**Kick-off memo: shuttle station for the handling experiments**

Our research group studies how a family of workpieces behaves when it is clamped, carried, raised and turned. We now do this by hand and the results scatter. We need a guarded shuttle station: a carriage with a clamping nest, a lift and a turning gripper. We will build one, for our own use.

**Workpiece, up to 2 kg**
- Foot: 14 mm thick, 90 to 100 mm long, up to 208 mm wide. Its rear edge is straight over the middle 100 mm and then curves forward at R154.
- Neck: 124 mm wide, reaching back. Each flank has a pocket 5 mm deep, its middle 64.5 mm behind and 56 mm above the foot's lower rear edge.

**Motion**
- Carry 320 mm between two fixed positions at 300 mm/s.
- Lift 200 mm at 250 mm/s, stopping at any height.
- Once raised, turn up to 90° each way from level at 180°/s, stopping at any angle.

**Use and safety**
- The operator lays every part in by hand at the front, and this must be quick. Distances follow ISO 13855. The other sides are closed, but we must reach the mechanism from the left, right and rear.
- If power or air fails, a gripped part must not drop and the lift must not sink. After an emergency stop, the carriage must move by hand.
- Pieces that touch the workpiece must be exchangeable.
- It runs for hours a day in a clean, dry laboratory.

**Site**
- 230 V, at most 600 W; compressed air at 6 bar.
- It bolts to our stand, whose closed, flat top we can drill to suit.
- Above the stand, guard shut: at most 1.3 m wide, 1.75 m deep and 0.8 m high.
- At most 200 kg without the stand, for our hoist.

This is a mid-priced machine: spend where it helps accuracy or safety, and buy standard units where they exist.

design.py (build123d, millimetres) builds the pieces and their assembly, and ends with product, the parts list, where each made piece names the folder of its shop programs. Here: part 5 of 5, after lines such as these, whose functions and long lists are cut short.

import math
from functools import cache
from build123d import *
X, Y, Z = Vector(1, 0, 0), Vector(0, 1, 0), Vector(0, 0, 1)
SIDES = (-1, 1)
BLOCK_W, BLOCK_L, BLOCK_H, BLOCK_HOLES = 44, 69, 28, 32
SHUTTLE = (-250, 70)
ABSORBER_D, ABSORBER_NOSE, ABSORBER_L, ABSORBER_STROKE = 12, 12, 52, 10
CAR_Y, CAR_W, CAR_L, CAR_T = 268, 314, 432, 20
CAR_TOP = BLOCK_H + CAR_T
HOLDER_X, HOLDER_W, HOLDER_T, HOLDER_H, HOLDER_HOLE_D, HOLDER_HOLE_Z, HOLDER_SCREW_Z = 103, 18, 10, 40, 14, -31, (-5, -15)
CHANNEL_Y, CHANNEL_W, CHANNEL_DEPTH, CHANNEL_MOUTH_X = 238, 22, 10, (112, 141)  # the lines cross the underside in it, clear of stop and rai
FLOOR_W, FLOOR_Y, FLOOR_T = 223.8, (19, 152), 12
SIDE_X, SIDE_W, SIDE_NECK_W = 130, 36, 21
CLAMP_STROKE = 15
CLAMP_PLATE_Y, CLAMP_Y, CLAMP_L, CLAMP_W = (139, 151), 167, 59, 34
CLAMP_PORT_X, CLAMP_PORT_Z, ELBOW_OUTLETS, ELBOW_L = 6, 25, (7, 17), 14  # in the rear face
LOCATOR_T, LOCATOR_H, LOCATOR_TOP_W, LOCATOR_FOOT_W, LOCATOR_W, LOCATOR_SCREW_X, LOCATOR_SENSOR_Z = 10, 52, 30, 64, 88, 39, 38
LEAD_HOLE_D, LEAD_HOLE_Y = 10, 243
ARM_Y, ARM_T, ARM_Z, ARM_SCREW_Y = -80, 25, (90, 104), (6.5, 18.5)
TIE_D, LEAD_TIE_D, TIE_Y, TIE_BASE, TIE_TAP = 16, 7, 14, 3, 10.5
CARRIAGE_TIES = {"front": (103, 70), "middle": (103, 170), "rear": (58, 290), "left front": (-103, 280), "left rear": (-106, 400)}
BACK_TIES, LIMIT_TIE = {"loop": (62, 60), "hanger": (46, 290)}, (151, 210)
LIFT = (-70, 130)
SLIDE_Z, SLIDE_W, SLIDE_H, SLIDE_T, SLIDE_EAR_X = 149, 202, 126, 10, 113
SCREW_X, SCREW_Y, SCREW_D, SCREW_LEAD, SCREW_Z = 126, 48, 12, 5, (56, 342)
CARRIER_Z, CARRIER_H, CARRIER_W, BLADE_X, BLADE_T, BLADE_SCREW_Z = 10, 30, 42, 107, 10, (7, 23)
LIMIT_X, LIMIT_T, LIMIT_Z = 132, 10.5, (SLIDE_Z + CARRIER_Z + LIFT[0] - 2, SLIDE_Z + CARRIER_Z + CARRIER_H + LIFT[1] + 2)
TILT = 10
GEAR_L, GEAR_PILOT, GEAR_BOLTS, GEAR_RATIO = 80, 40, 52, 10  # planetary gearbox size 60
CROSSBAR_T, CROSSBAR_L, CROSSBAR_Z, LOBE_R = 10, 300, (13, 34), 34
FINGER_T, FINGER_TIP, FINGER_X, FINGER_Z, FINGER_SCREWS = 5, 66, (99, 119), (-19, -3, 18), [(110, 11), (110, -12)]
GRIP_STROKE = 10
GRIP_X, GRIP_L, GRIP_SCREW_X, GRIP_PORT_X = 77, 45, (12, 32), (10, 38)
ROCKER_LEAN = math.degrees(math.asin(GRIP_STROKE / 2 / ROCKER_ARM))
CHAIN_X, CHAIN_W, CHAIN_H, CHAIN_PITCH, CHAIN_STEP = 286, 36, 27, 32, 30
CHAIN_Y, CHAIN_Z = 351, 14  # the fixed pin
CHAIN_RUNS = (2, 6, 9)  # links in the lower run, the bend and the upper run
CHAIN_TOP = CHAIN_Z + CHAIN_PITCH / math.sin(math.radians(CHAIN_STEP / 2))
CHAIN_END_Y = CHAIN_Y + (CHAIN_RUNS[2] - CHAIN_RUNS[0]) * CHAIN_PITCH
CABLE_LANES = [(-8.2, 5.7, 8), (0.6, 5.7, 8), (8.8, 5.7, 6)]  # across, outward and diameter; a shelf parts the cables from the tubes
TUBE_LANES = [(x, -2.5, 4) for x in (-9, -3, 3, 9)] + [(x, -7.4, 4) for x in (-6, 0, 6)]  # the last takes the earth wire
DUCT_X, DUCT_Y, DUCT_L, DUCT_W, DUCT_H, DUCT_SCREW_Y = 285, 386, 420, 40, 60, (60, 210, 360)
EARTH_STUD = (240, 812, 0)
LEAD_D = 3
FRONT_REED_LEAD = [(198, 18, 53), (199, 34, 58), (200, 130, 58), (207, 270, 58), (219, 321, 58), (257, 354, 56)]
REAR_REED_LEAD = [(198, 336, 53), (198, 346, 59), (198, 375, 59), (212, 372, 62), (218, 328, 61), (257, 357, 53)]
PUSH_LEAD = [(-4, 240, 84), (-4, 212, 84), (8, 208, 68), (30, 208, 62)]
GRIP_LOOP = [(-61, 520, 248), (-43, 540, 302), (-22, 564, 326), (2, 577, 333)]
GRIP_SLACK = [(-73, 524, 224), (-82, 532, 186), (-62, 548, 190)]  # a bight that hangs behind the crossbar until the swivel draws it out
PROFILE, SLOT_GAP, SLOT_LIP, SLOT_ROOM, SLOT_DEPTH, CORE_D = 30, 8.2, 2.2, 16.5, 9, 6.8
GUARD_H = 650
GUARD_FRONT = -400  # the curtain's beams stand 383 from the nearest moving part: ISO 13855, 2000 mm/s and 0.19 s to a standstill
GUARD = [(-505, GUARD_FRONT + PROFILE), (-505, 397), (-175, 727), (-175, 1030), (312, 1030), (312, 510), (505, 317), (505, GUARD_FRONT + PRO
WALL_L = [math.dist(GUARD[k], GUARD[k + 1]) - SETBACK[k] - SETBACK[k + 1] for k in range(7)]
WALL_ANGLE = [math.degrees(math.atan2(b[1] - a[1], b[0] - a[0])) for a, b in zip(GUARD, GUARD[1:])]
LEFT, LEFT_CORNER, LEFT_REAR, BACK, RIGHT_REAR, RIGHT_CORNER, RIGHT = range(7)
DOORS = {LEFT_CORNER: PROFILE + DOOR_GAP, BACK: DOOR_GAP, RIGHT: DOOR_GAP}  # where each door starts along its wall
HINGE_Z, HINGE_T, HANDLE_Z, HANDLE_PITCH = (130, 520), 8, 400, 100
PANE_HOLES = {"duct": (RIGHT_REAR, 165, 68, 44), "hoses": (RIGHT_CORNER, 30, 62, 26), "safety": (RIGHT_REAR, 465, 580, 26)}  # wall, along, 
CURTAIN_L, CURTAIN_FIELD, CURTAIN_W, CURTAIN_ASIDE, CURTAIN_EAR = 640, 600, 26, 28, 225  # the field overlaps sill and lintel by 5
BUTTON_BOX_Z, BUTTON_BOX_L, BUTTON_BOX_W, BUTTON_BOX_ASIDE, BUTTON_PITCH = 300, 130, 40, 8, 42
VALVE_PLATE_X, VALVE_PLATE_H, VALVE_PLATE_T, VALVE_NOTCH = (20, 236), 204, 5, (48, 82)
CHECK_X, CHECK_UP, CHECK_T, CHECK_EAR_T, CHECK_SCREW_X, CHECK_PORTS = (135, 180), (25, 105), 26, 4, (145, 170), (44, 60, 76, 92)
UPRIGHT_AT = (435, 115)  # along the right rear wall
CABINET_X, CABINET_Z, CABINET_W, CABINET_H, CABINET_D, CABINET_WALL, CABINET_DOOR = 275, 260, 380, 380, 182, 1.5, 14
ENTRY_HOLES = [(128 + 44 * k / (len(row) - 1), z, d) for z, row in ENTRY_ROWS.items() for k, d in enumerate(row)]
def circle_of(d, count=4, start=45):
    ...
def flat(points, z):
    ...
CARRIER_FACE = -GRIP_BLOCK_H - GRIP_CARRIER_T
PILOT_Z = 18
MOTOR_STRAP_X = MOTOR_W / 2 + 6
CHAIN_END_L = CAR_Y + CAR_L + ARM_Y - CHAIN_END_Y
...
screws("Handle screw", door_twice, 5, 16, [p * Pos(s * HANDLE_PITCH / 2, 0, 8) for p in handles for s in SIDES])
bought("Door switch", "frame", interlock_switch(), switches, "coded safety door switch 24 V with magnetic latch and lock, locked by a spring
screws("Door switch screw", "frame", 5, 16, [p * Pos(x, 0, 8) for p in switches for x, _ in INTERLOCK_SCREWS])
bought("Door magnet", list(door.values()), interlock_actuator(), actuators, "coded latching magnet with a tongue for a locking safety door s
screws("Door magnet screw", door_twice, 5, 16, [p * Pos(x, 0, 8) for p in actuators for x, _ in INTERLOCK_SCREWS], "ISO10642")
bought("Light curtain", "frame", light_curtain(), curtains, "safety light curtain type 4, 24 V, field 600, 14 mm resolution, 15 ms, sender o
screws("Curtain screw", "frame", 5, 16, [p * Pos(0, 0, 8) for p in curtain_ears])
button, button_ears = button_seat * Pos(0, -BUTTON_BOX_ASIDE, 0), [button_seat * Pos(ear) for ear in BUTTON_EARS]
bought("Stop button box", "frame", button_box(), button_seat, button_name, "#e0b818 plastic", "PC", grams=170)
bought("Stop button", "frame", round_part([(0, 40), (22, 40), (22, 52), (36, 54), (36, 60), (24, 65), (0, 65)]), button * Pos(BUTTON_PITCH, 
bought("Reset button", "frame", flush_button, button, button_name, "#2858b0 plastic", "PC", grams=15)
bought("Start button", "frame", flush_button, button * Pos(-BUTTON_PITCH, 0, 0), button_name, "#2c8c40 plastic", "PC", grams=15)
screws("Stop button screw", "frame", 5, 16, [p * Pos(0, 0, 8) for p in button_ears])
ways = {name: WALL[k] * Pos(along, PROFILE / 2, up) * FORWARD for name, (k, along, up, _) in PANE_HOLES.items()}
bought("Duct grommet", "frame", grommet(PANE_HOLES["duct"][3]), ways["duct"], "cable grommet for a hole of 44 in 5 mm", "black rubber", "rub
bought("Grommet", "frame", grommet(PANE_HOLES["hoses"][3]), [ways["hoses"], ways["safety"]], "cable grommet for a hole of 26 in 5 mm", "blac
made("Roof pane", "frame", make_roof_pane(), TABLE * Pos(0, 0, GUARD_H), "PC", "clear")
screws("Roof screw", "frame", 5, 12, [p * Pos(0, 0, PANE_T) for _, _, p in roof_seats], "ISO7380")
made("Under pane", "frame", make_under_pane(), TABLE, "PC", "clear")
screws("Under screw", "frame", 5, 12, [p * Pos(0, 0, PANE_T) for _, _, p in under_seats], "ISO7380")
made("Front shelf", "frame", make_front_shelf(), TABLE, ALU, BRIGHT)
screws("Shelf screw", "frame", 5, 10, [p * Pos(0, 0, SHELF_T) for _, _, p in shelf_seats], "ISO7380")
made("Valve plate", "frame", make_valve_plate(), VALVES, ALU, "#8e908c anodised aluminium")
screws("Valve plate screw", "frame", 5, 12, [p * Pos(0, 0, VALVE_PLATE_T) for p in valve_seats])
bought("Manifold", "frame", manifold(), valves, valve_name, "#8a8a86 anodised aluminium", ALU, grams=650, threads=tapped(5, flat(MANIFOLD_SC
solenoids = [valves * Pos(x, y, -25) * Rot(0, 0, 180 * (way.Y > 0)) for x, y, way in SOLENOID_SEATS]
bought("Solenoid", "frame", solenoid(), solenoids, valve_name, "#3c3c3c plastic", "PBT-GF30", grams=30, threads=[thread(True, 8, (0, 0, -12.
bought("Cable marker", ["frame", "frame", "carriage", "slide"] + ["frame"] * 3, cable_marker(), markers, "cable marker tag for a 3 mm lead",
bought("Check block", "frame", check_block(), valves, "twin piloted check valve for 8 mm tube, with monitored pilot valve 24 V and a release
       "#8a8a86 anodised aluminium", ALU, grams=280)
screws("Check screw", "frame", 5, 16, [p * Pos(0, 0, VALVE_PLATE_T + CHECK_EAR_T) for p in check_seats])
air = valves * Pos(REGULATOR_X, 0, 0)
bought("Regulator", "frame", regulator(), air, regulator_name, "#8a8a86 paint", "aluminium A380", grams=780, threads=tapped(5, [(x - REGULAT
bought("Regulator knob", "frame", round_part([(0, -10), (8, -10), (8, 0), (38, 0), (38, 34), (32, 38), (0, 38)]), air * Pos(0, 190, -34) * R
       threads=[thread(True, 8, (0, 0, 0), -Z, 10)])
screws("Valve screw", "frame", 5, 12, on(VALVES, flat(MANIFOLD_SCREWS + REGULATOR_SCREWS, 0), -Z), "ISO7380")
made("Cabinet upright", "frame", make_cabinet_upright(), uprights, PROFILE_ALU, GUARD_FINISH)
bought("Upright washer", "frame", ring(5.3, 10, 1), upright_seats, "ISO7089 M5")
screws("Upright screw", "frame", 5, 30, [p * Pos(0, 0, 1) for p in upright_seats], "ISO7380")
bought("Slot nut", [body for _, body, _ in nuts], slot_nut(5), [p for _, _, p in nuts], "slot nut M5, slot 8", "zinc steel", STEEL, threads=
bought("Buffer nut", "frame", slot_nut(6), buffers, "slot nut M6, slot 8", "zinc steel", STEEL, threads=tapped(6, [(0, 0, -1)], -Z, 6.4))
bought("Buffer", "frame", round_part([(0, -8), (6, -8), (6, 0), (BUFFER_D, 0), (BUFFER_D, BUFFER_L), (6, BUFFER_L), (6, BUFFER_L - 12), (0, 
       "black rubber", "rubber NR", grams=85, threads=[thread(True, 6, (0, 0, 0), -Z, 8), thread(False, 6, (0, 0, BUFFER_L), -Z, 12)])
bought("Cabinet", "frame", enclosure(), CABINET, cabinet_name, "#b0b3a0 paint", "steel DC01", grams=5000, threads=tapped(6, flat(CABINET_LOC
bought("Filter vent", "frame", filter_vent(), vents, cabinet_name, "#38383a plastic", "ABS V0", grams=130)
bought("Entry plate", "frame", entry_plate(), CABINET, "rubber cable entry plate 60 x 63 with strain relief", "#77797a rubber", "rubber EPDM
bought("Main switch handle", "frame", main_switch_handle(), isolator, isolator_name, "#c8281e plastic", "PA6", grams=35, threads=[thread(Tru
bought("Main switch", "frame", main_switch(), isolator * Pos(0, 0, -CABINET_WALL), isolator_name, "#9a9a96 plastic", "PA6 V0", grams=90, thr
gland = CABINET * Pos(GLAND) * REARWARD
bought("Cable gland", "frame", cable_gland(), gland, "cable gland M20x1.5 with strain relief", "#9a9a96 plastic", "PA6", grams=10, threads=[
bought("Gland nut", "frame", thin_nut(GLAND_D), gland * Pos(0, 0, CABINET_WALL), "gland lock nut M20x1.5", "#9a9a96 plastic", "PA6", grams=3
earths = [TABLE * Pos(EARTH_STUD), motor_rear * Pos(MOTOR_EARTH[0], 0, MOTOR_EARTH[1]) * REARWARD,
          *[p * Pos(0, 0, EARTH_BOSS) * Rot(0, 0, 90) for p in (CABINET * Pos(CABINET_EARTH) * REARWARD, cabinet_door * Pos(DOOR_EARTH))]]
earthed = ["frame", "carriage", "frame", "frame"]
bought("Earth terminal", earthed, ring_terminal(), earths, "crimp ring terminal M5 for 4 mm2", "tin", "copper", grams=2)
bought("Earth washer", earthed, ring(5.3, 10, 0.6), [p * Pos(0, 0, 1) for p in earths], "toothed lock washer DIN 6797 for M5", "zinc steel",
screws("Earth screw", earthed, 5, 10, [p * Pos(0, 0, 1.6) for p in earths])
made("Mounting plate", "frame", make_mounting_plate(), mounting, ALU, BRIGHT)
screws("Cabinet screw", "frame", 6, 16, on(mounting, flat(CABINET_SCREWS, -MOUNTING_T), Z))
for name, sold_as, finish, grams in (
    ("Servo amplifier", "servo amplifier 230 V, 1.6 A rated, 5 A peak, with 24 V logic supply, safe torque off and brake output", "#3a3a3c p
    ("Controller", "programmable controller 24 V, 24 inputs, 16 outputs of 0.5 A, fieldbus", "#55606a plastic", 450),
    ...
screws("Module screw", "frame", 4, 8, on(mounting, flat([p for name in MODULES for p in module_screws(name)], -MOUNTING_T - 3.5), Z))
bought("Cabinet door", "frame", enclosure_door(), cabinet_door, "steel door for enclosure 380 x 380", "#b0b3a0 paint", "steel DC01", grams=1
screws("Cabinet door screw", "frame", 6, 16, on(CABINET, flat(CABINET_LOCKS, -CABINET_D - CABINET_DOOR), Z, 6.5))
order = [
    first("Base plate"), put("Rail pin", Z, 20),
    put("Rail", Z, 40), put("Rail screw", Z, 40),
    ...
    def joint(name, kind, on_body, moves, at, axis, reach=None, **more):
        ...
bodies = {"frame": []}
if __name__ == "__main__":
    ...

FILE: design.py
    for name, part in parts.items():
        for copy, body in zip(each(name), part["bodies"]):
            bodies.setdefault(body, []).append(copy)

    bends = [a - b for a, b in zip([180] + slopes, slopes)]
    joints = [
        joint("shuttle", "slide", "frame", "carriage", point(CARRIAGE), Y, SHUTTLE),
        joint("lift", "slide", "carriage", "slide", point(SLIDE), Z, LIFT),
        joint("swivel", "hinge", "slide", "gripper", point(AXLE), -Y, (-90 - TILT, 90 - TILT), after={"lift": 100}),
        joint("grip", "slide", "gripper", "finger", point(grip), heading(GRIPPER, X), (-GRIP_STROKE, 0)),
        joint("left finger", "slide", "gripper", "left finger", point(grip), heading(GRIPPER, X), (0, GRIP_STROKE)),
        joint("rocker", "hinge", "gripper", "rocker", point(pivot), Y, (0, round(2 * ROCKER_LEAN, 2))),
        *[joint(name, "hinge", "rocker", name, point(link_pins[s][0]), Y, (-round(2 * ROCKER_LEAN, 2), 0)) for s, name in grip_links.items()],
        joint("front clamp", "slide", "carriage", "pusher", point(push), Y, (0, CLAMP_STROKE)),
        joint("left clamp", "slide", "carriage", "left jaw", point(clamps[0]), Y, (0, CLAMP_STROKE)),
        joint("right clamp", "slide", "carriage", "right jaw", point(clamps[1]), Y, (0, CLAMP_STROKE)),
        joint("lift screw", "hinge", "carriage", "lift screw", point(LIFT_AXIS), Z),
        joint("swivel rotor", "hinge", "slide", "swivel rotor", point(gear), -Y),
        *[joint(name, "slide", "frame", name, point(p), heading(p, Z), (-ABSORBER_STROKE, 0)) for name, p in zip(("front plunger", "rear plunger"), noses)],
        *[joint(link, "hinge", before, link, point(pin), -X, (-bend - 0.5, CHAIN_STEP + 0.5 - bend), limp=True) for link, before, pin, bend in zip(links, ["frame"] + links, pins, bends)],
        *[joint(door[k], "hinge", "frame", door[k], point(hinges[2 * n], z=HINGE_T), -Z if k == RIGHT else Z, (0, 180), holds_by=[f"Door switch-{n + 1}", f"Door magnet-{n + 1}"]) for n, k in enumerate(DOORS)],
    ]

    def chain_at(stroke):
        """The links' angles as the chain rolls along the base plate behind the carriage."""
        rolled = rise = 0
        for _ in range(40):
            lie = [max(rise, min(180, 180 - CHAIN_STEP * (k + 0.5 - CHAIN_RUNS[0] - rolled))) for k in range(len(links))]
            rolled += (CHAIN_Y + sum(CHAIN_PITCH * math.cos(math.radians(a)) for a in lie) - CHAIN_END_Y - stroke) / (2 * CHAIN_PITCH)
            rise += math.degrees((CHAIN_TOP - CHAIN_Z - sum(CHAIN_PITCH * math.sin(math.radians(a)) for a in lie)) / (CHAIN_RUNS[2] * CHAIN_PITCH))
        return {link: round(a - b - bend, 3) for link, a, b, bend in zip(links, [180] + lie, lie, bends)}

    def shuttling(start, end, seconds, others=()):
        """A stroke of the shuttle with its chain; others gives further joints' first and last values."""
        steps = round(abs(end - start) / 10)
        shares = [(1 - math.cos(math.pi * k / steps)) / 2 for k in range(1, steps + 1)]
        return [{"move": {"shuttle": start + (end - start) * s, **chain_at(start + (end - start) * s), **{name: a + (b - a) * s for name, (a, b) in dict(others).items()}},
                 "seconds": seconds / steps, "steady": True} for s in shares]

    joins = [
        *[[pin, "Base plate-1", "press"] for pin in each("Rail pin")], *[[pin, "Carriage plate-1", "press"] for pin in each("Cheek dowel", "Floor dowel")],
        *[[pin, "Back plate-1", "press"] for pin in each("Lift rail pin", "Drive dowel")], ["Rocker pin-1", "Crossbar-1", "press"],
        *[[pin, host, "press"] for pin, host in zip(each("Finger dowel"), ["Following carrier-1"] * 2 + ["Driven carrier-1"] * 2)],
        ["Lift buffer-1", "Foot block-1", "press"], ["Lift buffer-2", "Head block-1", "press"], ["Motor strap-1", "Servo stator-2", "tie"],
        *[[f"Rest button-{n}", f"Nest side bar-{n}", "press"] for n in (1, 2)], ["Hub pin-1", "Spindle-1", "press"], ["Hub pin-1", "Hub-1", "press"],
        ["Main bearing inner-1", "Spindle-1", "press"], ["Foot bearing inner-1", "Ball screw-1", "press"],
        ["Shaft coupling-1", "Ball screw-1", "clamp"], ["Shaft coupling-1", "Servo rotor-1", "clamp"], ["Gear input-1", "Servo rotor-2", "clamp"],
        *[[switch, "Cylinder barrel-1", "clamp"] for switch in each("Reed switch")], ["Duct lid-1", "Duct-1", "snap"], ["Holder bush-1", "Cable holder-1", "snap"], ["Cheek bush-1", "Right cheek-1", "snap"],
        ["Rod bush-1", "Cylinder head-1", "press"], ["Rod seal-1", "Cylinder head-1", "press"], *[[mount, "Base plate-1", "glue"] for mount in each("Tie mount")],
        *[[throttle, "Base plate-1", "rests"] for throttle in each("Throttle")],  # they lie there, held by their hoses
    ]

    # Supply and wiring
    #   230 V, 10 A: mains cord > terminal block > main switch > breaker > power supply, and through the contactor > both servo amplifiers (5 A peak each)
    #   24 V, 5 A: power supply > controller, safety relay, both amplifiers' logic (0.4 A each) and brake outputs (0.3 A each), sensors and filter fan; safety relay > valve coils (0.1 A each)
    #   6 bar: inlet > filter-regulator > two dump valves in series > manifold; 5/3 valve > check block > throttles > shuttle cylinder; three 5/2 valves > gripper, front clamp, side clamps
    #   Lift and swivel motor, each with brake and encoder: its servo amplifier, by one orange chain-rated hybrid cable of 8 (4 x 0.34, 2 x 0.25, data pair; bend radius 60) through duct and chain
    #   Gripper switches > plug > junction box on the slide > junction box on the carriage, which also takes the nest's switches and the lift's limit switches > grey trunk > controller inputs
    #   The lower limit switch is also the lift's home. Shuttle reed switches: controller inputs, through the duct
    #   Valve coils: an output group of the controller, which the safety relay feeds. Unpowered, the 5/3 valve shuts, the clamps open and the gripper closes
    #   Light curtain: safety relay, which takes the amplifiers' torque off, cuts the valve coils and, as a second channel, shuts the check block. Mains, logic and air stay on, and the start button runs the next cycle
    #   Stop button and three door switches: safety relay, which does the same, drops the contactor and opens both dump valves, until the reset button is pressed. It reads back contactor, dump valves and check block
    #   2 s after that cut it unlocks the doors (0.2 A each). Between cycles, the reset button held down asks for it
    #   Vented, by them or by the shut-off, the check block's release bleeds both ends of the shuttle cylinder, so the carriage can be pushed by hand
    #   The next stroke has no air to brake it, so the throttle's start-up orifice meters the air in until the driving end has pressure
    #   The gripper's check keeps the workpiece until it is released by hand. Start button and the regulator's pressure switch: controller inputs. The amplifiers take their orders over the fieldbus
    #   Earth bar: cabinet, its door, base plate and motor plate by a wire each, and both motors by a core of their cables

    cables = []
    ORANGE, BLUE, GREY, WHITE, WRAP, HOSE, EARTH = "#d9572b rubber", "#4f74c8 plastic", "#77797a rubber", "#dcdcd4 plastic", "#bcc8e2 plastic", "#1e1e20 rubber", "#8db02a plastic"

    def via(body, frame, *corners):
        return [(body, (frame * Pos(corner)).position) for corner in corners]

    def lay(d, finish, *stretches, sweep=None):
        """A line along these corners, each rounded over sweep or over half of the way to its neighbour."""
        corners = [corner for stretch in stretches for corner in stretch]
        legs = [b - a for (_, a), (_, b) in zip(corners, corners[1:])]
        room = [leg.length * (1 if k in (0, len(legs) - 1) else 0.5) for k, leg in enumerate(legs)]
        stations = [(*corners[0], legs[0])]
        for k, (body, corner) in enumerate(corners[1:-1]):
            cut = min(sweep or 4 * d, room[k], room[k + 1])
            stations += [(body, corner - legs[k].normalized() * cut, legs[k]), (body, corner + legs[k + 1].normalized() * cut, legs[k + 1])]
        stations.append((*corners[-1], legs[-1]))
        stations = [s for k, s in enumerate(stations) if k == 0 or (s[1] - stations[k - 1][1]).length > 1]
        cables.append({"d": d, "finish": finish, "through": [[body, [round(v, 2) for v in p], [round(v, 3) for v in way.normalized()]] for body, p, way in stations]})

    def fixed(*corners):
        return via("frame", TABLE, *corners)

    def carried(*corners):
        return via("carriage", TABLE, *corners)

    def lifted(*corners):
        return via("slide", TABLE, *corners)

    def in_cabinet(*corners):
        return via("frame", CABINET, *corners)

    def at_valves(*corners):
        return via("frame", WALL[RIGHT_CORNER], *corners)

    def through_tie(name, across=0, up=0, lead=30, tail=30):
        """Through a saddle, from its tie's end to its screw's."""
        middle = TIE_BASE + (TIE_D if name in ties else LEAD_TIE_D) / 2
        return via(*all_ties[name], *[(across, y, middle + up) for y in (TIE_Y + lead, TIE_Y - tail)])

    free_holes = list(ENTRY_HOLES)

    def cabinet_entry(d, height=CABINET_Z - 25):
        """Up from this height into the cabinet, through the next free hole of that size."""
        x, z, _ = free_holes.pop([hole[2] for hole in free_holes].index(d))
        return in_cabinet((x, height - CABINET_Z, z), (x, 28, z))

    def to_controller(x):
        return in_cabinet((x, 28, -150), (x, 190, -150), (x, 190, -50), (x, 220, -50))

    PANE_HOLE_Y, PANE_HOLE_Z = GUARD[4][1] - PANE_HOLES["duct"][1], PANE_HOLES["duct"][2]

    def through_chain(across, out, outside_x):
        """From outside the guard through pane, duct and chain; across and out place the line in the chain's section."""
        x, z = CHAIN_X + across, PANE_HOLE_Z - out
        duct_run = fixed((outside_x, PANE_HOLE_Y - across, z), (x, PANE_HOLE_Y - across, z), (x, DUCT_Y + DUCT_L - 15, 36 - out), (x, 640, CHAIN_Z - out), (x, CHAIN_Y + CHAIN_PITCH, CHAIN_Z - out))
        lanes = [pin * Rot((a + b) / 2, 0, 0) * Pos(across, 0, out / math.cos(math.radians(a - b) / 2)) for pin, a, b in zip(pins, [180] + slopes, slopes + [0])]
        return duct_run + [(body, lane.position) for body, lane in zip(links + ["carriage"], lanes)] + carried((x, CHAIN_END_Y + CHAIN_END_L + ARM_T, CHAIN_TOP + out))

    def to_upright(across, out):
        """From the chain's end to behind the back plate, under spiral wrap."""
        return carried((CHAIN_X + across / 2, 705, 134 + out / 2), (245 + across / 4, 740 + across / 3, 127 + out / 2), (190, 752 + across / 2, 120 + out / 2))

    # Shuttle hoses
    check_out = PROFILE + VALVE_PLATE_T + CHECK_T / 2
    for n, (s, z, port) in enumerate(((1, 57, 106), (-1, 67, 92))):
        start = via("frame", place_of(f"Port elbow-{n + 1}"), (0, 9, 14), (0, 50, 14))
        loop = fixed((256, 48, 18), (305, 58, 10)) if n == 0 else fixed((224, 230, 16), (248, 128, 10), (300, 78, 9))
        tied = [via("frame", tie, (4.6 * s, -reach, 9), (4.6 * s, reach, 9)) for tie, reach in zip(hose_ties, (22, 12))]
        onward = fixed((398, 140, 9)) if n == 0 else fixed((380, 145, 9), (371, 215, 9))
        lay(8, HOSE, start, loop, tied[0], onward, via("frame", throttles[n], (0, -55 + 19 * n, 0), (0, -17, 0)), sweep=60)
        away = via("frame", throttles[n], (0, 17, 0), (0, 55, 0)) + fixed((388, 325, 9)) if n == 0 else via("frame", throttles[n], (0, 17, 0), (0, 38, 0))
        lay(8, HOSE, away, tied[1], at_valves((30, -32, z), (30, check_out, z), (90, check_out, CHECK_PORTS[n]), (CHECK_X[0] + 13, check_out, CHECK_PORTS[n])), sweep=28)
        lay(8, HOSE, at_valves((CHECK_X[0] + 13, check_out, CHECK_PORTS[3 - n]), (port, check_out, CHECK_PORTS[3 - n]), (port, check_out, 135)), sweep=28)
    lay(8, BLUE, at_valves((132, 60, 162), (116, 60, 162)))
    lay(4, BLUE, at_valves((REGULATOR_X + DUMP_X[0], 60, 140), (REGULATOR_X + DUMP_X[0], 60, 130), (CHECK_MIDDLE, check_out, CHECK_UP[1] + 10), (CHECK_MIDDLE, check_out, CHECK_UP[1] - 8)))
    lay(10, HOSE, at_valves((232, 70, 165), (275, 70, 165), (275, 70, 60), (275, 150, 60)))

    # Servo cables and sensor trunk. What rides on the slide hangs in a loop behind the back plate, tied at both ends and long enough for the whole lift
    def from_amplifier(x, across, out, d):
        return in_cabinet((x, 180, -140), (x, 28, -140)) + cabinet_entry(d, PANE_HOLE_Z - out)[::-1] + through_chain(across, out, 434) + to_upright(across, out)

    def lift_loop(across, up):
        """From the back plate's saddle to the nut carrier's, and through the slot below the blade."""
        level = CAR_TOP + SLIDE_Z + CARRIER_Z - TIE_BASE - TIE_D / 2 - up
        loop = carried((70 + across, 850 - up, 126)) + lifted((82 + across, 850 - up, level), (82 + across, 755, level))
        return loop + through_tie("carrier", -across, up, 4)[:1] + lifted((BLADE_X + across, 662 - up, level))

    lay(8, ORANGE, from_amplifier(110, *CABLE_LANES[0]), carried((138, 794, 130)), through_tie("motor"), carried((136, 835, 500), (126, 835, 568), (126, 787, 568)), sweep=28)
    hanging = carried((BACK_TIES["hanger"][0], 726, 149), (43, 771, 104)) + lifted((39, 834, 104)) + via("slide", strap, *[(MOTOR_STRAP_X, y, 0) for y in (-48, 48)])
    lay(8, ORANGE, from_amplifier(45, *CABLE_LANES[1]), carried((130, 805, 120), (95, 805, 170), (95, 805, 410), (BACK_TIES["hanger"][0], 726, 410)), hanging,
        lifted((22, 866, 304), (-24, 868, 304), (-24, 866, 276), (0, 865, 258), (0, 865, 236)), sweep=28)
    lay(6, GREY, to_controller(-60)[::-1], cabinet_entry(6, PANE_HOLE_Z - 5)[::-1], through_chain(*CABLE_LANES[2][:2], 444), to_upright(*CABLE_LANES[2][:2]),
        carried((140, 815, 100), (80, 815, 58), (-50, 815, 58)), via("carriage", boxes[0], (60, 8, 12), (30, 8, 12)))
    lay(23, WRAP, carried((CHAIN_X, 648, CHAIN_TOP)), to_upright(0, 0), carried((165, 766, 118)), sweep=28)

    # Air tubes on the carriage
    def from_clamp(side, s, outlet, z):
        """Down from an elbow of a side clamp into the channel."""
        return via("carriage", clamp_ports[side > 0][s > 0], *[(0, y, ELBOW_OUTLETS[outlet]) for y in (ELBOW_L - 7, CLAMP_PORT_Z + CAR_TOP - z)])

    channel_y, channel_z = CAR_Y + CHANNEL_Y, BLOCK_H + CHANNEL_DEPTH / 2
    for n, (across, out, _) in enumerate(TUBE_LANES[:6]):
        pair, s = n // 2, SIDES[n % 2]
        start = at_valves((VALVE_X[pair], 47 + 5 * s, 135), (VALVE_X[pair], 47 + 5 * s, 95 - 3 * s), (VALVE_X[pair], 120, 95 - 3 * s)) + fixed((402 + across, 610, PANE_HOLE_Z - out))
        chain = through_chain(across, out, 402 + across) + to_upright(across, out)
        if pair == 2:
            behind = carried((140, 784 + 2.2 * s, 88), (68, 780 + 2.2 * s, 60)) + through_tie("loop", 2.2 * s, 2.5) + lift_loop(2.2 * s, -2.5)
            over = through_tie("slide", 2.2 * s, 0, 12, 16)[::-1] + lifted((80 + 2.2 * s, 620, 250), (20, 590, 338 + 2.2 * s), (-22 + 2.2 * s, 560, 326), (-10 + 2.2 * s, 525, 272))
            lay(4, BLUE, start, chain, behind, over, via("gripper", grip_elbows[n % 2], (0, 45, 8), (0, 9, 8)), sweep=24)
            continue
        y, z = 638 + 2.6 * s, 74 + 5.2 * (pair - 0.5)
        down = carried((168 + 2.6 * s, 740, 112 + 5 * pair), (176 + 2.6 * s, 680, 100 + 5 * pair), (176 + 2.6 * s, y, z), (135, y, z), (108, y, z - 6), (60 - 5 * pair, y, z + 2), (60 - 5 * pair, y, 17))
        down += through_tie("rear", 2.2 * s, 2.2 - 4.4 * pair)
        if pair == 0:
            front = through_tie("middle", 2.2 * s) + through_tie("front", 2.2 * s) + carried((HOLDER_X - 2.2 * s, 222, 17), (76, 205 - 2.2 * s, 30))
            lay(4, BLUE, start, chain, down, front, via("carriage", place_of(f"Throttle elbow-{1 + n % 2}"), (0, 32, 8), (0, 9, 8)), sweep=18)
        else:
            high, low = channel_z + 2.4 * s, channel_z - 2.4 * s  # the tube to the far port passes under the other
            lay(4, BLUE, start, chain, down, carried((62 - 2.2 * s, channel_y + 5, 21 - 2.2 * s), (100, channel_y + 5, low)), from_clamp(1, s, 1, low)[::-1], sweep=14)
            lay(4, BLUE, from_clamp(1, s, 0, low), carried((70, channel_y - 5 + 2.2 * s, low), (-70, channel_y - 5 + 2.2 * s, high)), from_clamp(-1, s, 0, high)[::-1], sweep=13)
    lay(13, WRAP, carried((HOLDER_X, 256, 17), (HOLDER_X, 222, 17), (76, 205, 30), (42, 208, 50)), sweep=40)
    lay(16, WRAP, lifted((88, 652, 244), (80, 620, 250), (20, 590, 338), (2, 577, 333)), sweep=30)
    lay(4, BLUE, via("gripper", grip_elbows[0], (9, 0, PILOT_Z), (45, 0, PILOT_Z)), via("gripper", grip_elbows[1], (45, 0, PILOT_Z), (9, 0, PILOT_Z)), sweep=24)  # the check's pilot line

    # Switch leads
    def rear_socket(x, z):
        return via("carriage", boxes[0], (x, z, 60), (x, z, 18))

    def in_channel(lane, x):
        return carried((x, channel_y + 3 + 3.2 * (lane % 2), channel_z - 3.2 + 3.2 * (lane // 2)))

    def under_carriage(lane):
        """From the channel between the stops and the left rail, and out under the back plate."""
        across, up = 3.2 * (lane % 3 - 1), 3.2 * (lane // 3) - 1
        x = CARRIAGE_TIES["left front"][0] - across
        tied = through_tie("left front", across, up, tail=24)[::-1] + through_tie("left rear", across, up)[::-1]
        return in_channel(lane, x) + carried((x, channel_y + 7, 20 - up)) + tied + carried((CARRIAGE_TIES["left rear"][0] - across, 775, 17 - up))

    for n, corners in enumerate([[(x + s * LEAD_D / 4, y, z) for x, y, z in lead] for lead in (FRONT_REED_LEAD, REAR_REED_LEAD) for s in SIDES]):
        lane = n * LEAD_D / 2
        x, y, z = 269 + lane, PANE_HOLE_Y - lane, PANE_HOLE_Z + 12
        lay(LEAD_D / 2, WHITE, fixed(*corners, (x, 380, 48), (x, DUCT_Y + DUCT_L + 8, 48), (x, y, z), (480, y, z)), cabinet_entry(LEAD_D / 2, z), to_controller(-88 + lane), sweep=8)
    for n, start in enumerate((carried(*PUSH_LEAD), via("carriage", nest_switch, (3, -6, -4), (3, -12, -4)) + carried((-12, 256, 45), (14, 240, 45)))):
        up = 3.6 * SIDES[n]
        under = carried((42, 208, 52 + 2 * n), (76, 205, 33), (HOLDER_X, 222, 17 - up)) + through_tie("front", 0, up)[::-1] + through_tie("middle", 0, up, 20)[::-1]
        lay(LEAD_D, WHITE, start, under, carried((92, channel_y + 3 * n, 24)), in_channel(n, 70), under_carriage(n), rear_socket(-7.5, 6 * SIDES[n]), sweep=9)
    sensed = [(FLOOR_Y[1] + 26, LOCATOR_SENSOR_Z), (FLOOR_Y[1] + 42, LOCATOR_SENSOR_Z), (FLOOR_Y[1] + 42, LEAD_D), (LEAD_HOLE_Y, LEAD_D)]
    lay(LEAD_D, WHITE, via("carriage", CARRIAGE, *[(0, y, z) for y, z in sensed]), in_channel(2, 0), under_carriage(2), rear_socket(7.5, 6), sweep=9)
    for s in SIDES:
        lane = 3 + (s > 0)
        start = via("carriage", clamps[s > 0], (0, CLAMP_L - 1, CLAMP_W - 2), (0, CHANNEL_Y - CLAMP_Y + 4, CLAMP_W - 2))
        lay(LEAD_D, WHITE, start, in_channel(lane, s * SIDE_X), under_carriage(lane), rear_socket(-22, 6 * s), sweep=9)
        top = via("gripper", GRIPPER, *[(x, CROSSBAR_T / 2 + 1.6 * s, CROSSBAR_Z[1] + z) for x, z in ((GRIP_X + 1, 3), (44, 3), (12, 24))])
        over_link, *bight = [(x + 1.6 * s, y, z) for x, y, z in GRIP_SLACK]
        slack = via("gripper", TABLE, over_link) + lifted(*bight)
        lay(LEAD_D, WHITE, top, through_tie("crossbar", 1.6 * s, 0, 14, 30), slack, via("slide", plug, (1.6 * s, 0, -30), (1.6 * s, 0, -21)), sweep=13)
    lay(LEAD_D, GREY, via("slide", plug, (0, 0, -21)), lifted(*GRIP_LOOP[1:], (20, 590, 343), (80, 620, 255), (60, 612, 245)), via("slide", boxes[1], (22, 6, 48), (22, 6, 18)), sweep=8)
    lay(5, GREY, via("slide", boxes[1], (30, 8, 12), (60, 8, 12)), lifted((BLADE_X, 658, 245)), lift_loop(0, 3)[::-1], through_tie("loop", 0, -3)[::-1], carried((60, 770, 52), (40, 822, 58), (-102, 822, 62)),
        rear_socket(7.5, -6))
    for s, switch in zip(SIDES, limits):
        start = via("carriage", switch, (-5, -4, 0), (LIMIT_X - LIMIT_TIE[0] - 1.6 * s, -4, 0)) + (through_tie("limit")[::-1] if s > 0 else [])
        across = carried((LIMIT_TIE[0] + 1.6 * s, 721, 112), (146, 775 + 1.6 * s, 100), (90, 809, 58 + 1.6 * s), (-88, 809, 58 + 1.6 * s))
        lay(LEAD_D, WHITE, start, across, rear_socket(22, 6 * s), sweep=10)

    # Valve leads
    for n, place in enumerate(solenoids):
        down = at_valves((VALVE_X[3], 110, 50), (60, 110, 225)) if n == 3 else []
        lay(3, HOSE, via("frame", place, (0, 36, -12.5), (0, 66 if n < 3 else 52, -12.5)), down, cabinet_entry(3), to_controller(-34 - 4 * n))
    pilot = at_valves(*[(CHECK_MIDDLE, out, up) for out, up in ((70, CHECK_UP[1] - 11), (70, CHECK_UP[1] + 8), (110, CHECK_UP[1] + 8), (110, 225))])
    for n, start in enumerate([pilot] + [via("frame", air, (x, 184, -34), (x, 225, -34)) for x in DUMP_X]):
        lay(3, HOSE, start, cabinet_entry(3), in_cabinet((55, 28, -91 - 7 * n), (55, 52, -91 - 7 * n)))
    lay(3, HOSE, via("frame", air, (DUMP_X[0], 184, -48), (DUMP_X[0], 225, -48)), cabinet_entry(3), to_controller(-54))  # the pressure switch's lead

    # Safety circuit: the leads run along the top bars, the buttons' outside and the others inside
    def inside(k):
        return tuple((Pos(*GUARD[k]) * Rot(0, 0, (WALL_ANGLE[k - 1] + WALL_ANGLE[k]) / 2) * Pos(0, -6)).position)[:2]

    def under_roof(lane, *corners):
        return fixed(*flat(corners, GUARD_H - 5 - 4.2 * lane))

    def to_relay(lane):
        (u, v), z = circle_of(12, 5)[lane], -70 + 8 * lane
        outside = via("frame", ways["safety"], (u, v, 40), (u, v, -55), (u, CABINET_Z - 25 - PANE_HOLES["safety"][2], -55 - v))
        return outside + cabinet_entry(4) + in_cabinet((55, 28, z), (55, 52, z))

    def switch_end(n, side):
        return via("frame", switches[n], (29 * side, 0, 11), (55 * side, 0, 11))

    right, front = GUARD[7][0], GUARD[0][1] + 4
    along_right = [(right - 4, front), (right - 4, 140), (right - 27, 165), (right - 27, 243), (right - 4, 268), inside(6), inside(5)]
    lay(4, HOSE, switch_end(0, 1), under_roof(2, inside(2), inside(3)), switch_end(1, -1)[::-1], sweep=12)
    lay(4, HOSE, switch_end(1, 1), under_roof(2, inside(4), (GUARD[4][0] - 4, 600)), to_relay(0), sweep=12)
    lay(4, HOSE, switch_end(2, -1), under_roof(3, inside(6), inside(5)), to_relay(1), sweep=12)
    for n, s in enumerate(SIDES):
        x, z = s * (right + PROFILE / 2 - CURTAIN_ASIDE), GUARD_H - PROFILE - 8
        lay(4, HOSE, fixed((x, GUARD_FRONT - 1, z), (x, front + 4, z)), under_roof(n, (x, front), *along_right[n:]), to_relay(2 + n), sweep=12)
    top, round_post = GUARD_H - PROFILE / 2, right + PROFILE + 4
    outside = [corner for k in (RIGHT, RIGHT_CORNER) for corner in via("frame", WALL[k], *[(along, PROFILE + 3, top) for along in (WALL_L[k], 0)])]
    lay(4, HOSE, via("frame", button, (BUTTON_BOX_L / 2 - 1, -4, 25), (105, -4, 25), (135, -4, 3)), fixed((round_post - 7, GUARD_FRONT - 3, top - 20), (round_post, GUARD_FRONT - 3, top)), outside,
        via("frame", WALL[RIGHT_REAR], *[(UPRIGHT_AT[0] + PROFILE, PROFILE + 3, z) for z in (top, CABINET_Z - 25)]), cabinet_entry(4), in_cabinet((55, 28, -38), (55, 52, -38)), sweep=12)

    # Mains and the cabinet's wiring
    lay(9, HOSE, via("frame", gland, (0, 0, 77), (0, 0, -CABINET_Z)), in_cabinet((GLAND[0], -CABINET_Z, -180)))
    lay(8, GREY, in_cabinet((-139, 100, -30), (-165, 100, -30), (-165, 100, -88)))
    wiring = (
        ((-70, 124), (110, 149), -40), ((-55, 124), (0, 139), -25), ((10, 139), (45, 181), -70), ((-10, 139), (110, 181), -85),  # 230 V
        ((118, 149), (-20, 216), -60), ((102, 149), (55, 149), -100), ((124, 149), (116, 181), -75), ((96, 149), (64, 181), -77),  # 24 V to controller, safety relay and both amplifiers
        ((55, 149), (15, 139), -50), ((50, 149), (30, 181), -110), ((62, 149), (95, 181), -112), ((48, 149), (-12, 216), -35), ((52, 149), (-8, 216), -77),  # contactor, torque off, status, coils' supply
        ((-30, 216), (30, 181), -20), ((62, 181), (92, 181), -20),  # fieldbus
    )
    for start, end, z in wiring:
        lay(5, GREY, in_cabinet((*start, z), (start[0], 165, z), (end[0], 165, z), (*end, z)), sweep=12)
    lay(3, HOSE, in_cabinet((129, VENT_UP, VENT_Z), (CABINET_W / 2 - 11, VENT_UP, VENT_Z)))  # fan

    # Earth wires
    low = PANE_HOLE_Z - 14
    earth_ways = (
        cabinet_entry(4, low)[::-1] + fixed((452, PANE_HOLE_Y, low), (EARTH_STUD[0], PANE_HOLE_Y, low)),
        cabinet_entry(4, PANE_HOLE_Z)[::-1] + through_chain(*TUBE_LANES[6][:2], 456) + to_upright(*TUBE_LANES[6][:2]) + carried((144, 784, 135), (144, 784, 375)),
        in_cabinet((-62, 28, -140)),
        in_cabinet((-120, 45, -165), (-120, 110, -170), (-20, 100, -175)),
    )
    for n, (way, body, terminal) in enumerate(zip(earth_ways, earthed, earths)):
        lay(4, EARTH, in_cabinet((-48 - 7 * n, 76, -25), (-48 - 7 * n, 36, -25)), way, via(body, terminal, (0, 40, 2.8), (0, 9, 2.8)))

    product = {
        "name": "Shuttle station with nest, lift and swivelling gripper",
        "yearly": 1,
        "pieces": {name: part["spec"] for name, part in parts.items()},
        "bodies": bodies,
        "joins": joins,
        "joints": joints,
        "stops": [
            {"joint": "shuttle", "at": SHUTTLE[0], "between": ["Stop lug-1", "Absorber-1"]},
            {"joint": "shuttle", "at": SHUTTLE[1], "between": ["Stop lug-1", "Absorber-2"]},
        ],
        "loops": [
            {"between": [links[-1], "carriage"], "at": point(pins[-1]), "axis": list(X)},
            *[{"between": [name, fingers[s > 0]], "at": point(link_pins[s][1]), "axis": list(Y)} for s, name in grip_links.items()],
        ],
        "couples": [
            {"follows": "lift screw", "drive": "lift", "ratio": -360 / SCREW_LEAD, "between": ["Ball screw-1", "Ball nut-1"], "unit": True},
            {"follows": "swivel rotor", "drive": "swivel", "ratio": GEAR_RATIO, "between": ["Gear input-1", "Gear output-1"], "unit": True},
        ],
        "followers": [{"joint": name, "between": [f"Absorber plunger-{n + 1}", "Stop lug-1"], "toward": 1} for n, name in enumerate(("front plunger", "rear plunger"))],
        "drives": [
            {"joint": "shuttle", "by": ["Cylinder barrel-1", "Piston rod-1"], "rated": 373, "peak": 434, "speed": 300},
            {"joint": "lift", "by": ["Servo stator-1", "Servo rotor-1"], "rated": 338, "peak": 338, "speed": 250, "brake": True},  # as the amplifier limits it, for the nut carrier's screws
            {"joint": "swivel", "by": ["Servo stator-2", "Servo rotor-2"], "rated": 6, "peak": 18, "speed": 180, "brake": True},
            {"joint": "grip", "by": ["Grip cylinder-1", "Grip rod-1"], "rated": 91, "peak": 108, "speed": 50},
            {"joint": "front clamp", "by": ["Push cylinder-1", "Push rod-1"], "rated": 127, "peak": 170, "speed": 100},
            {"joint": "left clamp", "by": ["Clamp cylinder-1", "Clamp rod-1"], "rated": 46, "peak": 61, "speed": 100},
            {"joint": "right clamp", "by": ["Clamp cylinder-2", "Clamp rod-2"], "rated": 46, "peak": 61, "speed": 100},
        ],
        "tools": [{"on": "Crossbar-1", "at": point(GRIPPER, 0, CARRIER_FACE - FINGER_T / 2, sum(FINGER_Z[:2]) / 2), "payload_kg": 2}],
        "cables": cables,
        "order": order,
        "show": [
            *shuttling(0, SHUTTLE[0], 0.9, {"left clamp": (0, CLAMP_STROKE), "right clamp": (0, CLAMP_STROKE), "swivel": (0, -TILT)}),
            {"move": {"front clamp": CLAMP_STROKE}, "seconds": 0.2},
            {"move": {"left clamp": 0, "right clamp": 0}, "seconds": 0.2},
            *shuttling(*SHUTTLE, 1.1, {"lift": (0, LIFT[0])}),
            {"move": {"front clamp": 0, "left clamp": CLAMP_STROKE, "right clamp": CLAMP_STROKE}, "seconds": 0.2},
            {"move": {"grip": -GRIP_STROKE, "lift": LIFT[0], "swivel": -TILT}, "seconds": 0.2},
            {"move": {"lift": LIFT[1], "swivel": -TILT}, "seconds": 0.8},
            {"move": {"swivel": 90 - TILT}, "seconds": 0.5},
            {"move": {"swivel": -90 - TILT}, "seconds": 1},
            {"move": {"swivel": -TILT}, "seconds": 0.5},
            {"move": {"lift": LIFT[0], "swivel": -TILT}, "seconds": 0.8},
            {"move": {"grip": 0, "lift": LIFT[0], "swivel": -TILT}, "seconds": 0.2},
            *shuttling(*SHUTTLE[::-1], 1.1, {"lift": (LIFT[0], 0)}),
        ],
        "stands": False,
        "mounted": ["Base plate-1"],  # bolted through its large holes to a stand, which shuts them from below
        "spec": {"grams": 150000, "volts": 230, "watts": 600},
    }
